We supply bathroom fittings to installers and need a wall-mounted shower arm with a square cover plate.
It brings water from a fitting in the wall to an overhead shower and carries that shower; a separate mixer sets the flow.

1. Volume: 50,000 a year.
2. Wall side: a female G 1/2 fitting (ISO 228-1) with 18 mm of thread. Its mouth lies flush with the tiles or up to 10 mm behind them. A sealed thread comes tight at any angle, and its depth can't be set closer than one turn.
3. Head side: the head has a female G 1/2 nut and a flat washer. The outlet points straight down, 200 to 270 mm from the wall. Its end face is at most 30 mm below the arm's centreline, to save headroom.
4. Load: a filled head of 1.5 kg, and 100 N downward at the outlet, head included, without lasting damage. 100 N sideways at the outlet must not turn the arm.
5. Water: up to 10 bar and 60 C, briefly 70 C, with a 16 bar test. At 15 L/min the arm may lose at most 0.3 bar. It must drain through the head when the mixer shuts.
6. Fitting: one person with ordinary hand tools sets the outlet plumb and the cover square with the tiles, each on its own. Both then stay put.
7. Safety: if a fastening slackens by one turn, the arm must stay on under 10 bar.
8. Looks: a straight, plain arm at most 30 mm across, matching chrome-plated mixers. No fastening shows from the front or sides.
9. Cover: at most 75 mm square and 12 mm deep, hiding a 50 mm hole in the tiles. Water that gets behind it must be able to run out.
10. Mass: at most 0.6 kg without the head, since the wall fitting carries it.

**Design reasoning**

**What the wall and the water ask**

The arm is a cantilever on a G 1/2 thread. 100 N at a reach of 240 mm puts 100 × 0.24 = 24 N m into the wall. The head alone, at 1.5 kg, gives 15 × 0.24 = 3.6 N m, so the 100 N case governs.

The thread is the awkward part. It comes tight at any angle, yet the outlet must hang plumb. Its depth varies too, yet the cover must lie on the tiles. Sealing, aiming and reaching the wall therefore have to be separate.

**Separating the thread from the aim**

| Choice | Option | Verdict |
|---|---|---|
| Wall joint | Arm screwed straight into the wall | Loses: plumb may lie most of a turn past tight |
| | Union nut outside the arm | Loses: the nut is in view |
| | Arm slid over a fixed spigot, two screws from below | Chosen |
| Arm | 26 mm bar bored 10 mm | Loses: 452 mm² × 248 mm of brass is about 0.95 kg |
| | 26 × 1.5 mm tube with brazed ends | Chosen: the tube is about 0.24 kg before cutting |
| | 30 mm tube with a sleeve to match | Loses: adds about 0.1 kg and passes 0.6 kg |
| Outlet | Tube bent down at 1.5 diameters | Loses: a 39 mm radius exceeds the 30 mm drop |
| | Stub pushed through into the bore | Loses: its rim dams water in the arm |
| | Stub on a saddle outside the tube | Chosen |

The connector is screwed in first, by a hexagon for a 17 mm spanner. The arm then slides over it until its shoulder presses the plate on the tiles. Reach depends on plate and arm, not on the thread.

The connector may sit 3 mm deeper or 5 mm further out than nominal: 8 mm, or 4.4 turns. With a flush fitting the installer stops towards the outer end, with a recessed one towards the inner end.

**Two lands and a seal on the spigot**

The sleeve bears on the hexagon's turned corners, 18.45 mm in an 18.5 mm bore, and on a nose of 16.15 mm in 16.2 mm. Ten-degree cones lead from one diameter to the other and draw a crooked arm into line.

A 13 × 2 O-ring sits in a 13.1 mm groove in the nose. The radial space is (16.2 − 13.1) / 2 = 1.55 mm, a squeeze of 22.5%. On its way in, the ring passes the screw holes in the wider bore, untouched. It seals on the water side of the screws, so no supply water reaches them. At both ends of the depth range it remains in the 16.2 mm bore.

**Two screws that clamp and catch**

Two M5 × 5 cup-point screws sit in line on the underside, 6.5 and 14.5 mm in front of the plate. At 2 N m each gives about 2 / (0.2 × 0.005) = 2 kN and pulls the top of the sleeve on to both lands. A single screw would let the arm go two turns out, with a bather under it, so either of the two holds the arm alone:

- **Downward load:** with the connector at its deepest, 100 N needs 100 × (240 − 50.9) / (50.9 − 24.5) = 716 N of clamp from the front screw to keep the lands seated. The rear one has a longer lever and needs less.
- **Water thrust:** 16 bar on the 16.2 mm bore gives 1.6 × 206 = 330 N. Friction at one screw and the lands holds about 2 × 0.15 × 2,000 = 600 N, before the cup's bite.
- **Roll:** 100 N sideways, 26 mm below the axis, gives 2.6 N m. With one screw, friction holds roughly 0.15 × 2,000 × (7.6 + 9.2) mm = 5 N m.

The screws bite in a groove 15.2 mm across and 21.5 mm wide, long enough for both over the whole depth range. Beyond it stands an 18.4 mm collar. One turn out, a screw's conical point still overlaps the collar by 1.6 − 0.8 = 0.8 mm and should catch the arm.

The groove is the connector's most stressed section in bending. Its modulus is 280 mm³, so 100 N × 234 mm gives 84 MPa at the wall-side root, which has a 1 mm radius. Under the front screw the clamp of both adds to the bending. The nose takes (2,000 × 10.5 + 2,000 × 18.5 + 100 × 234) / 44.9 = 1,813 N, and 1,813 N × 26.4 mm / 280 mm³ = 171 MPa.

**Giving the thin tube a thread**

A 1.5 mm tube wall holds fewer than two turns of M5. A sleeve brazed inside gives 2.9 mm of thread and both bearing bores, and leaves the tube plain up to the plate. Its 50 mm lap carries the moment into the tube. There, at the bored end just past the sleeve, 100 N × 180 mm / 593 mm³ = 30 MPa, which suits a tube softened by brazing.

**A plate that turns on its own**

The plate rides on the sleeve's 23 mm rear step. A 22 × 2 O-ring in its hole is squeezed by 20%, so the plate turns by hand and stays by friction. A notch in the lower rim, 6 × 1.5 mm, lets water out.

**Pieces and how they are made**

| Piece | Material | Process | What it asks of the shape |
|---|---|---|---|
| Wall connector | CW617N brass, bare | Turned from bar in two chuckings, hexagon milled, tumbled | Hexagon corners below the thread's diameter, so the sleeve covers them |
| Socket sleeve | CW617N brass, chromed; bores and thread bare | Turned; cross-drilled, reamed and tapped after brazing | Shoulder to locate it; two grooves for brazing wire |
| Tube | C260 brass, chromed | Sawn from drawn tube, ends bored, seat and holes cut before brazing | Bored seats for an even braze gap |
| End cap | CW617N brass, chromed | Turned and parted off | Shank with a lead-in |
| Outlet stub | CW617N brass, chromed | Turned and threaded, saddle milled | Neck for thread run-out; flat end face |
| Wall plate | Zinc, chromed | Die-cast; hole and ring groove turned | Even 2 mm walls, 2 degree draft |

At 50,000 a year a die for the plate is justified, and the round pieces suit bar lathes. Bought in are the two EPDM O-rings and the two ISO 4029 screws in A2 stainless steel.

**From brazing fixture to bathroom wall**

1. Lay brazing wire in the sleeve's grooves. Fit sleeve, cap and stub to the tube and silver-braze them.
2. Drill the sleeve through the tube's two clearance holes, then ream and tap. Leak-test, polish and plate, with bores and thread masked.
3. Fit both O-rings. Start both set screws with their points clear of the bore.
4. On site, seal and tighten the connector, with the hexagon's front edge 6 to 14 mm from the tiles. Seal the hole round it with silicone.
5. Put the plate on the arm's step and slide the arm home. Aim the outlet, square the plate, tighten both screws and fit the head.

**Check against the brief**

| Need | Verdict |
|---|---|
| 1 Volume | To be tested: the processes suit the volume, but output is not yet proved |
| 2 Wall fitting | Met: any angle, 8 mm of depth. The connector reaches at least 15 mm into a flush fitting and, set within a turn of its inner end, at least 11 mm into one 10 mm behind the tiles |
| 3 Outlet | Met: G 1/2, 240 mm from the wall, end face 26 mm below the axis |
| 4 Load | About 171 MPa in the lock groove at 100 N, both clamps included; at the deepest setting the hexagon's land is overloaded and must change, as below; strength and hold against turning to be tested |
| 5 Pressure and temperature | To be tested at 16 bar and 70 C |
| 5 Flow | 3.2 m/s in the 10 mm bore; about 0.15 bar lost, to be tested |
| 5 Draining | Met but for a film and drops in the bored ends: nothing stands up at the outlet |
| 6 Fitting | Met for setting outlet and plate, with a 17 mm spanner and 2.5 mm key; that both stay put is to be tested |
| 7 Slack screw | The other screw holds about 600 N against 206 N at 10 bar, and the slack one keeps 0.8 mm of overlap at one turn; hold at 10 bar to be tested |
| 8 Looks | Met: 26 mm arm, chromed, both screws sunk 0.4 mm in the underside |
| 9 Cover | Met: 65 mm square, 10 mm deep, 61 mm inside the rim, drained |
| 10 Mass | Met, at 0.55 kg |

Weak spots that stay open:

- The spigot is unkeyed, and with both screws two turns out the arm lets go. The buyer has yet to say whether that calls for a thread lock. Each screw's thread is shorter than its diameter; I estimate yield at 2.6 kN against 2 kN of clamp, so the fitting sheet must limit the torque to 2 N m.
- With the front screw lost and the rear one slack as well, the arm slides 8 mm further before the collar catches it. It should stay on, but it droops and leaks.
- At the deepest setting the hexagon bears over only 3 mm, under some 2.3 kN with both screws tight. If one corner, about 2 mm wide, takes it all, that is 2,300 / (2 × 3) = 380 MPa, and the brass yields until the collar shares the load. A longer land or a lower clamp must be worked out before release.
- With the rear screw alone, an upward pull of 100 N just begins to lift the lands.
- With both screws tight the groove should yield near 200 N, taking 220 MPa for half-hard bar, so this is no grab rail.
- The plate has no wall gasket and relies on the installer's silicone.
- Neither brass is a dezincification-resistant grade, so aggressive water needs a corrosion test.

design.py (build123d, millimetres) builds the pieces and their assembly, and ends with product, the parts list, where each made piece names the folder of its shop programs. Its other words: bodies: what moves as one, the first standing still; joins: how the copies of a body hold; joints: a tree, each at 0 in the pose drawn; after: joints that move first; holds_by: the pair that keeps a setting, or hand, or load; stops: copies that meet at the end of a range; order: each copy with the way it comes from, and how far; show: about six seconds of the product at work; stands: false if it is held, hung or bolted down; mounted: what a wall, door or bench holds; comes_out: pulls right out; carries: the load of its use; yearly: how many are made in a year; spec: the ratings, loads, sizes and flows of such a product; turn: leaves its place by turning.

FILE: design.py
"""Wall-mounted shower arm with a square wall plate. The wall is the plane y = 0."""

from math import radians, sqrt, tan

from build123d import *


# Inlet and outlet are male G 1/2, ISO 228-1
G_MAJOR = 20.955
G_MINOR = 18.631
G_PITCH = 1.814
G_ANGLE = 55
G_ROOT = 0.3  # the rounded roots and crests are drawn as flats

# Wall plate
PLATE_SIDE = 65
PLATE_DEPTH = 10
PLATE_CORNER_R = 9
PLATE_EDGE_R = 0.8
DRAFT = 2  # for the die
PLATE_WALL = 2
PLATE_HOLE = 23.4
HUB_D = 30
HUB_SETBACK = 3  # the hub stands clear of the tiles
RIB_W = 1.8
RIB_H = 4
CAST_FILLET = 0.8
PLATE_RING_AT = 7
PLATE_GROOVE_D = 26.2
DRAIN_W = 6  # a notch in the lower rim lets water out from behind the plate
DRAIN_H = 1.5

# Arm; places along it are measured from the wall
ARM_D = 26
REACH = 240
ARM_END = 258
TUBE_WALL = 1.5
SEAT_D = 23.4  # bored in both ends of the tube
SEAT_SPARE = 0.5
BRAZE_GAP = 0.05
EDGE_BREAK = 0.2

# Socket sleeve
STEP_D = 23  # carries the plate
STEP_L = 8
STEP_RAMP = 0.6
RAMP_ANGLE = 25  # of the ends that the O-rings are pushed over
BAND_SEAT_D = 24.4  # the band gives the screws their thread, and its shoulder locates the sleeve
BAND_L = 19
SLEEVE_LAP = 50
FILLER_AT = (33, 50)  # grooves for two rings of brazing wire, on the water's side of the screws
FILLER_W = 2
FILLER_DEPTH = 1.2
MOUTH_CHAMFER = 1
SOCKET_BORE = 18.5  # bears on the hexagon's corners; the seal ring passes the screw holes untouched
SEAL_BORE = 16.2  # bears on the connector's nose
CONE_ANGLE = 10  # draws an arm that is started askew into line

# End cap
CAP_EDGE_R = 0.8
CAP_FLANGE = 1
CAP_LAP = 4
CAP_SEAT_CHAMFER = 0.4  # in the tube, clears the radius under the cap's flange

# Outlet
BOSS_D = 24
SHOULDER_DROP = 14
OUTLET_L = 12
NECK_D = 18.2
NECK_L = 1.7
NECK_CHAMFER = 0.8
THREAD_TURNS = 7  # with run-in and run-out
OUTLET_BORE = 12
BOSS_SEAT_DEPTH = 0.6  # locates the boss on the tube

# Wall connector
SET_PROUD = 5  # it may come tight in the wall fitting so much further out than drawn
SET_DEEP = 3  # or so much further in
SET_SPARE = 0.5
INLET_L = 20
INLET_BORE = 10
HEX_AF = 16.9  # for a 17 mm spanner
PLAY = 0.05  # of hexagon and nose in the sleeve
LOCK_DEPTH = 1.6  # the collar retains the arm until both screws are two turns out
LOCK_ROOT_R = 1
COLLAR_D = 18.4
COLLAR_L = 2
SEAL_GROOVE_D = 13.1
SEAL_AT = 50
SPIGOT_END = 56
TIP_RAMP = 1

# Metric O-rings, and the set screws, ISO 4029 M5 x 5, which have 2.9 mm of thread in the sleeve
CORD = 2
GROOVE_W = 2.7
SEAL_RING_BORE = 13
PLATE_RING_BORE = 22
SCREW_AT = 16.5
SECOND_SCREW_AT = 24.5  # either screw holds the arm alone
SCREW_D = 5
SCREW_CLEARANCE = 5.5  # in the tube
SCREW_L = 5
SCREW_PITCH = 0.8
CUP_D = 2.5  # its rim bites into the groove's floor, against roll and thrust
CUP_ANGLE = 120
KEY_AF = 2.5
KEY_DEPTH = 2

# Sizes that follow
AXIS_HEIGHT = PLATE_SIDE / 2
TUBE_BORE = ARM_D - 2 * TUBE_WALL
TUBE_END = ARM_END - CAP_FLANGE
LAP_D = SEAT_D - 2 * BRAZE_GAP
BAND_D = BAND_SEAT_D - 2 * BRAZE_GAP
BAND_END = PLATE_DEPTH + BAND_L
SLEEVE_REAR = PLATE_DEPTH - STEP_L
SLEEVE_FRONT = PLATE_DEPTH + SLEEVE_LAP
SOCKET_FROM = SLEEVE_REAR + MOUTH_CHAMFER
STEP_RAMP_L = STEP_RAMP / tan(radians(RAMP_ANGLE))
TIP_RAMP_L = TIP_RAMP / tan(radians(RAMP_ANGLE))
HEX_D = SOCKET_BORE - PLAY
HEX_FROM = SOCKET_FROM - SET_PROUD
HEX_TO = SCREW_AT - SCREW_D / 2 - SET_PROUD
LOCK_GROOVE_D = COLLAR_D - 2 * LOCK_DEPTH
COLLAR_FROM = SECOND_SCREW_AT + SCREW_D / 2 + SET_DEEP + SET_SPARE
COLLAR_TO = COLLAR_FROM + COLLAR_L
NOSE_D = SEAL_BORE - PLAY
NOSE_FROM = COLLAR_TO + (COLLAR_D - NOSE_D) / 2 / tan(radians(CONE_ANGLE))
SOCKET_TO = COLLAR_TO + SET_PROUD + SET_SPARE
SEAL_BORE_FROM = SOCKET_TO + (SOCKET_BORE - SEAL_BORE) / 2 / tan(radians(CONE_ANGLE))
OUTLET_END = SHOULDER_DROP + OUTLET_L
NECK_END = SHOULDER_DROP + NECK_L
THREAD_FROM = NECK_END - G_ROOT
BOSS_SEAT_D = BOSS_D + 2 * BRAZE_GAP
BOSS_SEAT_DROP = ARM_D / 2 - BOSS_SEAT_DEPTH
SADDLE_R = ARM_D / 2 + BRAZE_GAP
HORN_DROP = sqrt(ARM_D**2 - BOSS_D**2) / 2
OUTLET_CHAMFER = (G_MAJOR - NECK_D) / 2
INLET_CHAMFER = (G_MAJOR - HEX_D) / 2
SCREW_POINT = (SCREW_D - CUP_D) / 2
SCREW_DROP = LOCK_GROOVE_D / 2 + SCREW_L


def section(*corners):
    """Corners of a turned piece's half section, each given as (diameter, place on the axis)."""
    return [(d / 2, z) for d, z in corners]


def underside(distance):
    """A place on the underside of tube or sleeve, with z pointing out of it."""
    return Location((0, -ARM_D / 2, distance), (90, 0, 0))


def make_plate_casting():
    """The die-cast shell, hollow behind, with a hub on four ribs; z = 0 lies on the wall."""
    floor = PLATE_DEPTH - PLATE_WALL
    with BuildPart() as casting:
        with BuildSketch():
            RectangleRounded(PLATE_SIDE, PLATE_SIDE, PLATE_CORNER_R)
        extrude(amount=PLATE_DEPTH, taper=DRAFT)
        fillet(casting.edges().group_by(Axis.Z)[-1], PLATE_EDGE_R)
        with BuildSketch():
            RectangleRounded(PLATE_SIDE, PLATE_SIDE, PLATE_CORNER_R)
            offset(amount=-PLATE_WALL)
        extrude(amount=floor, taper=DRAFT, mode=Mode.SUBTRACT)
        with BuildSketch(Plane.XY.offset(floor)):
            Circle(HUB_D / 2)
        extrude(amount=HUB_SETBACK - floor, taper=DRAFT)
        with BuildSketch(Plane.XY.offset(PLATE_DEPTH - PLATE_WALL / 2)):
            with PolarLocations(0, 2, angular_range=180):
                Rectangle(PLATE_SIDE - PLATE_WALL, RIB_W)
        extrude(amount=-RIB_H - PLATE_WALL / 2, taper=DRAFT)
        fillet([edge for edge in casting.edges() if abs(edge.bounding_box().size.Z - RIB_H) < 0.1], 2 * CAST_FILLET)
        fillet(casting.edges().filter_by_position(Axis.Z, floor - 0.1, floor + 0.1), CAST_FILLET)
    return casting.part


def make_drain():
    """The notch in the plate's lower rim."""
    with BuildPart() as drain:
        with BuildSketch():
            with Locations((0, (PLATE_WALL - PLATE_SIDE) / 2)):
                Rectangle(DRAIN_W, 2 * PLATE_WALL)
        extrude(amount=DRAIN_H, taper=DRAFT)
    return drain.part


def make_wall_plate():
    """The casting with its drain, its hole and the groove for the plate ring."""
    casting, drain = make_plate_casting(), make_drain()
    with BuildPart() as plate:
        add(casting)
        add(drain, mode=Mode.SUBTRACT)
        with Locations((0, 0, PLATE_DEPTH)):
            CounterSinkHole(PLATE_HOLE / 2, PLATE_HOLE / 2 + EDGE_BREAK, counter_sink_angle=90)
        with Locations((0, 0, PLATE_RING_AT)):
            Cylinder(PLATE_GROOVE_D / 2, GROOVE_W, mode=Mode.SUBTRACT)
    return plate.part


def make_wall_connector():
    """G 1/2 inlet, hexagon, lock groove, collar and seal nose; z = 0 lies in the wall's face."""
    with BuildPart() as connector:
        with BuildSketch(Plane.XZ) as profile:
            Polygon(section(
                (INLET_BORE, -INLET_L), (HEX_D, -INLET_L), (G_MAJOR, INLET_CHAMFER - INLET_L),
                (G_MAJOR, HEX_FROM - INLET_CHAMFER), (HEX_D, HEX_FROM), (HEX_D, HEX_TO),
                (LOCK_GROOVE_D, HEX_TO), (LOCK_GROOVE_D, COLLAR_FROM), (COLLAR_D, COLLAR_FROM), (COLLAR_D, COLLAR_TO),
                (NOSE_D, NOSE_FROM), (NOSE_D, SPIGOT_END - TIP_RAMP_L), (NOSE_D - 2 * TIP_RAMP, SPIGOT_END),
                (INLET_BORE, SPIGOT_END)), align=None)
            fillet(profile.vertices().sort_by_distance((LOCK_GROOVE_D / 2, HEX_TO))[0], LOCK_ROOT_R)
            with Locations((SEAL_GROOVE_D / 2, SEAL_AT)):
                Rectangle(CORD, GROOVE_W, align=(Align.MIN, Align.CENTER), mode=Mode.SUBTRACT)
        revolve()
        with BuildSketch(Plane.XY.offset(HEX_FROM)):
            Circle(G_MAJOR / 2)
            RegularPolygon(HEX_AF / 2, 6, major_radius=False, mode=Mode.SUBTRACT)
        extrude(amount=HEX_TO - HEX_FROM, mode=Mode.SUBTRACT)
    return connector.part


def make_socket_sleeve():
    """The arm's wall end, brazed inside the tube so that no seam shows; z = 0 lies in the wall's face."""
    with BuildPart() as sleeve:
        with BuildSketch(Plane.XZ):
            Polygon(section(
                (SOCKET_BORE + 2 * MOUTH_CHAMFER, SLEEVE_REAR), (STEP_D - 2 * STEP_RAMP, SLEEVE_REAR),
                (STEP_D, SLEEVE_REAR + STEP_RAMP_L), (STEP_D, PLATE_DEPTH), (BAND_D, PLATE_DEPTH),
                (BAND_D, BAND_END - EDGE_BREAK), (BAND_D - 2 * EDGE_BREAK, BAND_END), (LAP_D, BAND_END),
                (LAP_D, SLEEVE_FRONT - EDGE_BREAK), (LAP_D - 2 * EDGE_BREAK, SLEEVE_FRONT), (SEAL_BORE, SLEEVE_FRONT),
                (SEAL_BORE, SEAL_BORE_FROM), (SOCKET_BORE, SOCKET_TO), (SOCKET_BORE, SOCKET_FROM)), align=None)
            with Locations(*[(LAP_D / 2, at) for at in FILLER_AT]):
                Rectangle(2 * FILLER_DEPTH, FILLER_W, mode=Mode.SUBTRACT)
        revolve()
        with Locations(underside(SCREW_AT), underside(SECOND_SCREW_AT)):
            Hole(SCREW_D / 2, ARM_D / 2)
    return sleeve.part


def make_tube():
    """Drawn tube with seats for sleeve, cap and outlet boss; z = 0 lies in the wall's face."""
    with BuildPart() as tube:
        with BuildSketch(Plane.XY.offset(PLATE_DEPTH)):
            Circle(ARM_D / 2)
            Circle(TUBE_BORE / 2, mode=Mode.SUBTRACT)
        extrude(amount=TUBE_END - PLATE_DEPTH)
        with Locations(Location((0, 0, PLATE_DEPTH), (180, 0, 0))):
            CounterBoreHole(SEAT_D / 2, BAND_SEAT_D / 2, BAND_L, depth=SLEEVE_LAP + SEAT_SPARE)
        with Locations((0, 0, TUBE_END)):
            CounterSinkHole(SEAT_D / 2, SEAT_D / 2 + CAP_SEAT_CHAMFER, CAP_LAP + SEAT_SPARE, counter_sink_angle=90)
        with Locations(underside(REACH)):
            CounterBoreHole(OUTLET_BORE / 2, BOSS_SEAT_D / 2, BOSS_SEAT_DEPTH, depth=ARM_D / 2)
        with Locations(underside(SCREW_AT), underside(SECOND_SCREW_AT)):
            Hole(SCREW_CLEARANCE / 2, ARM_D / 2)
    return tube.part


def make_end_cap():
    """A stepped disc; z = 0 lies on the tube's end."""
    with BuildPart() as cap:
        with BuildSketch(Plane.XZ):
            Polygon(section(
                (0, -CAP_LAP), (LAP_D - 2 * EDGE_BREAK, -CAP_LAP), (LAP_D, EDGE_BREAK - CAP_LAP),
                (LAP_D, 0), (ARM_D, 0), (ARM_D, CAP_FLANGE), (0, CAP_FLANGE)), align=None)
        revolve()
        fillet(cap.edges().group_by(Axis.Z)[-1], CAP_EDGE_R)
    return cap.part


def make_thread_groove():
    """One right-handed turn of the G 1/2 groove."""
    outside = G_MAJOR + G_ROOT
    mouth = G_ROOT + (outside - G_MINOR) * tan(radians(G_ANGLE / 2))
    with BuildPart() as groove:
        with BuildLine() as path:
            Helix(G_PITCH, G_PITCH, G_MINOR / 2)
        with BuildSketch(Plane.XZ):
            Polygon(section((G_MINOR, -G_ROOT / 2), (outside, -mouth / 2), (outside, mouth / 2), (G_MINOR, G_ROOT / 2)), align=None)
        sweep(path=path.line, is_frenet=True)
    return groove.part


def make_outlet_stub():
    """Saddle boss, neck and G 1/2 outlet, whose end face takes the head's washer; z = 0 lies on the arm's axis."""
    groove = make_thread_groove()
    with BuildPart() as stub:
        with BuildSketch(Plane.XZ):
            Polygon(section(
                (OUTLET_BORE, HORN_DROP), (BOSS_D, HORN_DROP), (BOSS_D, SHOULDER_DROP), (NECK_D, SHOULDER_DROP),
                (NECK_D, NECK_END), (G_MAJOR, NECK_END + NECK_CHAMFER), (G_MAJOR, OUTLET_END - OUTLET_CHAMFER),
                (NECK_D, OUTLET_END), (OUTLET_BORE, OUTLET_END)), align=None)
        revolve()
        with BuildSketch(Plane.XZ):
            Circle(SADDLE_R)
            Rectangle(2 * SADDLE_R, 2 * BOSS_SEAT_DROP, mode=Mode.INTERSECT)
        extrude(amount=BOSS_D, both=True, mode=Mode.SUBTRACT)
        for turn in range(THREAD_TURNS):
            with Locations((0, 0, THREAD_FROM + turn * G_PITCH)):
                add(groove, mode=Mode.SUBTRACT)
    return stub.part


def make_o_ring(bore):
    # At its free size; fitted, it is squeezed by about a fifth
    with BuildPart() as ring:
        Torus((bore + CORD) / 2, CORD / 2)
    return ring.part


def make_set_screw():
    """Cup point; z = 0 lies on the socket's end."""
    cup_depth = CUP_D / 2 / tan(radians(CUP_ANGLE / 2))
    with BuildPart() as screw:
        with BuildSketch(Plane.XZ):
            Polygon(section(
                (0, cup_depth - SCREW_L), (CUP_D, -SCREW_L), (SCREW_D, SCREW_POINT - SCREW_L), (SCREW_D, 0), (0, 0)), align=None)
        revolve()
        with BuildSketch():
            RegularPolygon(KEY_AF / 2, 6, major_radius=False)
        extrude(amount=-KEY_DEPTH, mode=Mode.SUBTRACT)
    return screw.part


def along(distance):
    """A place on the arm's axis, with z pointing away from the wall."""
    return Location((0, -distance, AXIS_HEIGHT), (90, 0, 0))


def under(distance, drop):
    """A place under the arm's axis, with z pointing down."""
    return Location((0, -distance, AXIS_HEIGHT - drop), (180, 0, 0))


if __name__ == "__main__":
    assembly = Compound(children=[
        along(0) * make_wall_connector(),  # Wall connector-1
        along(SEAL_AT) * make_o_ring(SEAL_RING_BORE),  # Seal ring-1
        along(0) * make_wall_plate(),  # Wall plate-1
        along(PLATE_RING_AT) * make_o_ring(PLATE_RING_BORE),  # Plate ring-1
        along(0) * make_socket_sleeve(),  # Socket sleeve-1
        along(0) * make_tube(),  # Tube-1
        along(TUBE_END) * make_end_cap(),  # End cap-1
        under(REACH, 0) * make_outlet_stub(),  # Outlet stub-1
        under(SCREW_AT, SCREW_DROP) * make_set_screw(),  # Set screw-1
        under(SECOND_SCREW_AT, SCREW_DROP) * make_set_screw(),  # Set screw-2
    ])

product = {
    "name": "Wall-mounted shower arm",
    "yearly": 50000,
    "pieces": {
        "Wall connector": {"folder": "wall_connector", "material": "brass CW617N", "finish": "brass"},
        "Wall plate": {"folder": "wall_plate", "material": "zinc", "finish": "chrome"},
        "Socket sleeve": {"folder": "socket_sleeve", "material": "brass CW617N", "finish": "chrome"},  # its bore and thread stay bare
        "Tube": {"folder": "tube", "material": "brass C260", "finish": "chrome"},
        "End cap": {"folder": "end_cap", "material": "brass CW617N", "finish": "chrome"},
        "Outlet stub": {"folder": "outlet_stub", "material": "brass CW617N", "finish": "chrome"},
        "Seal ring": {"bought": "ORING 13x2", "material": "rubber EPDM"},
        "Plate ring": {"bought": "ORING 22x2", "material": "rubber EPDM"},
        "Set screw": {"bought": "cup point set screw ISO 4029 M5 x 5, A2", "material": "stainless steel 304", "finish": "stainless steel",
                      "threads": [{"male": True, "d": SCREW_D, "pitch": SCREW_PITCH, "from": [0, 0, 0], "to": [0, 0, SCREW_POINT - SCREW_L]}]},
    },
    "bodies": {
        "wall": ["Wall connector-1", "Seal ring-1"],
        "arm": ["Socket sleeve-1", "Tube-1", "End cap-1", "Outlet stub-1"],
        "plate": ["Wall plate-1", "Plate ring-1"],
        "screw": ["Set screw-1"],
        "screw2": ["Set screw-2"],
    },
    # Silver-brazed by torch in a fixture, with cadmium-free Ag 156 wire, and leak-tested before polishing and plating
    "joins": [["Socket sleeve-1", "Tube-1", "solder"], ["End cap-1", "Tube-1", "solder"], ["Outlet stub-1", "Tube-1", "solder"]],
    "joints": [
        # Either screw's cup holds the arm plumb and home; both slackened, they let the arm turn, and only past two turns pull off
        {"name": "aim", "type": "turn-slide", "on": "wall", "moves": "arm", "at": [0, -SCREW_AT, AXIS_HEIGHT], "axis": [0, -1, 0],
         "range": {"slide": [-SET_PROUD, SPIGOT_END - SLEEVE_REAR], "turn": [-180, 180]}, "comes_out": True,
         "after": {"lock": -2.5 * 360, "lock2": -2.5 * 360}, "holds_by": ["Set screw-1", "Wall connector-1"]},
        # The plate is set square against its ring's grip; it comes out only off the wall, which otherwise keeps it on
        {"name": "square", "type": "turn-slide", "on": "arm", "moves": "plate", "at": [0, -PLATE_RING_AT, AXIS_HEIGHT], "axis": [0, -1, 0],
         "range": {"slide": [-STEP_L, 0], "turn": [-180, 180]}, "comes_out": True,
         "holds_by": ["Plate ring-1", "Socket sleeve-1"]},
        {"name": "lock", "type": "screw", "on": "arm", "moves": "screw", "at": [0, -SCREW_AT, AXIS_HEIGHT - SCREW_DROP], "axis": [0, 0, 1],
         "pitch": SCREW_PITCH, "range": [-5 * 360, 0], "comes_out": True},
        {"name": "lock2", "type": "screw", "on": "arm", "moves": "screw2", "at": [0, -SECOND_SCREW_AT, AXIS_HEIGHT - SCREW_DROP], "axis": [0, 0, 1],
         "pitch": SCREW_PITCH, "range": [-5 * 360, 0], "comes_out": True},
    ],
    "stops": [
        {"joint": "lock", "at": 0, "between": ["Set screw-1", "Wall connector-1"]},
        {"joint": "lock2", "at": 0, "between": ["Set screw-2", "Wall connector-1"]},
        # The socket bottoms on the thread's shoulder if the connector is set fully proud; otherwise the plate meets the tiles first
        {"joint": "aim.slide", "at": -SET_PROUD, "between": ["Socket sleeve-1", "Wall connector-1"]},
    ],
    "order": [
        {"put": ["Wall connector-1"]},
        {"put": ["Seal ring-1"], "from": [0, -1, 0], "travel": 12},
        {"group": "plate", "steps": [
            {"put": ["Wall plate-1"]},
            {"put": ["Plate ring-1"], "from": [0, -1, 0], "travel": 10}]},
        {"group": "arm", "steps": [
            {"put": ["Tube-1"]},
            {"put": ["Socket sleeve-1"], "from": [0, 1, 0], "travel": 55},
            {"put": ["End cap-1"], "from": [0, -1, 0], "travel": 10},
            {"put": ["Outlet stub-1"], "from": [0, 0, -1], "travel": 15},
            {"put": ["@plate"], "from": [0, 1, 0], "travel": 15}]},
        {"put": ["@arm"], "from": [0, -1, 0], "travel": 65},
        {"put": ["Set screw-1"], "from": [0, 0, -1], "travel": 10},
        {"put": ["Set screw-2"], "from": [0, 0, -1], "travel": 10},
    ],
    "show": [
        {"move": {"lock": -180, "lock2": -180}, "seconds": 1},
        {"move": {"aim.turn": 40, "square.turn": -40}, "seconds": 1.5},
        {"move": {"aim.turn": -20, "square.turn": 20}, "seconds": 1.5},
        {"move": {"aim.turn": 0, "square.turn": 0}, "seconds": 1},
        {"move": {"lock": 0, "lock2": 0}, "seconds": 1},
    ],
    # A filled shower head, and a hand pulling on it
    "carries": [{"on": ["Outlet stub-1"], "newtons": 100}],
    "stands": False,
    "mounted": ["Wall connector-1"],
    "spec": {
        "size": [PLATE_SIDE, INLET_L + ARM_END, PLATE_SIDE],
        "grams": 550,
        "mates": [["Wall connector-1", "G1/2"], ["Outlet stub-1", "G1/2"]],
        # Test pressure, its thrust on the lock, and a hand that pushes the outlet sideways
        "loads": [{"in": "Tube-1", "bar": 16}, {"on": "End cap-1", "newtons": 330, "way": [0, -1, 0]},
                  {"on": "Outlet stub-1", "newtons": 100, "way": [1, 0, 0]}],
        "flows": [{"of": "water", "bar": 10, "bore": 9,
                   "in": [0, INLET_L - 1, AXIS_HEIGHT], "out": [0, -REACH, AXIS_HEIGHT - OUTLET_END + 1]}],
    },
}
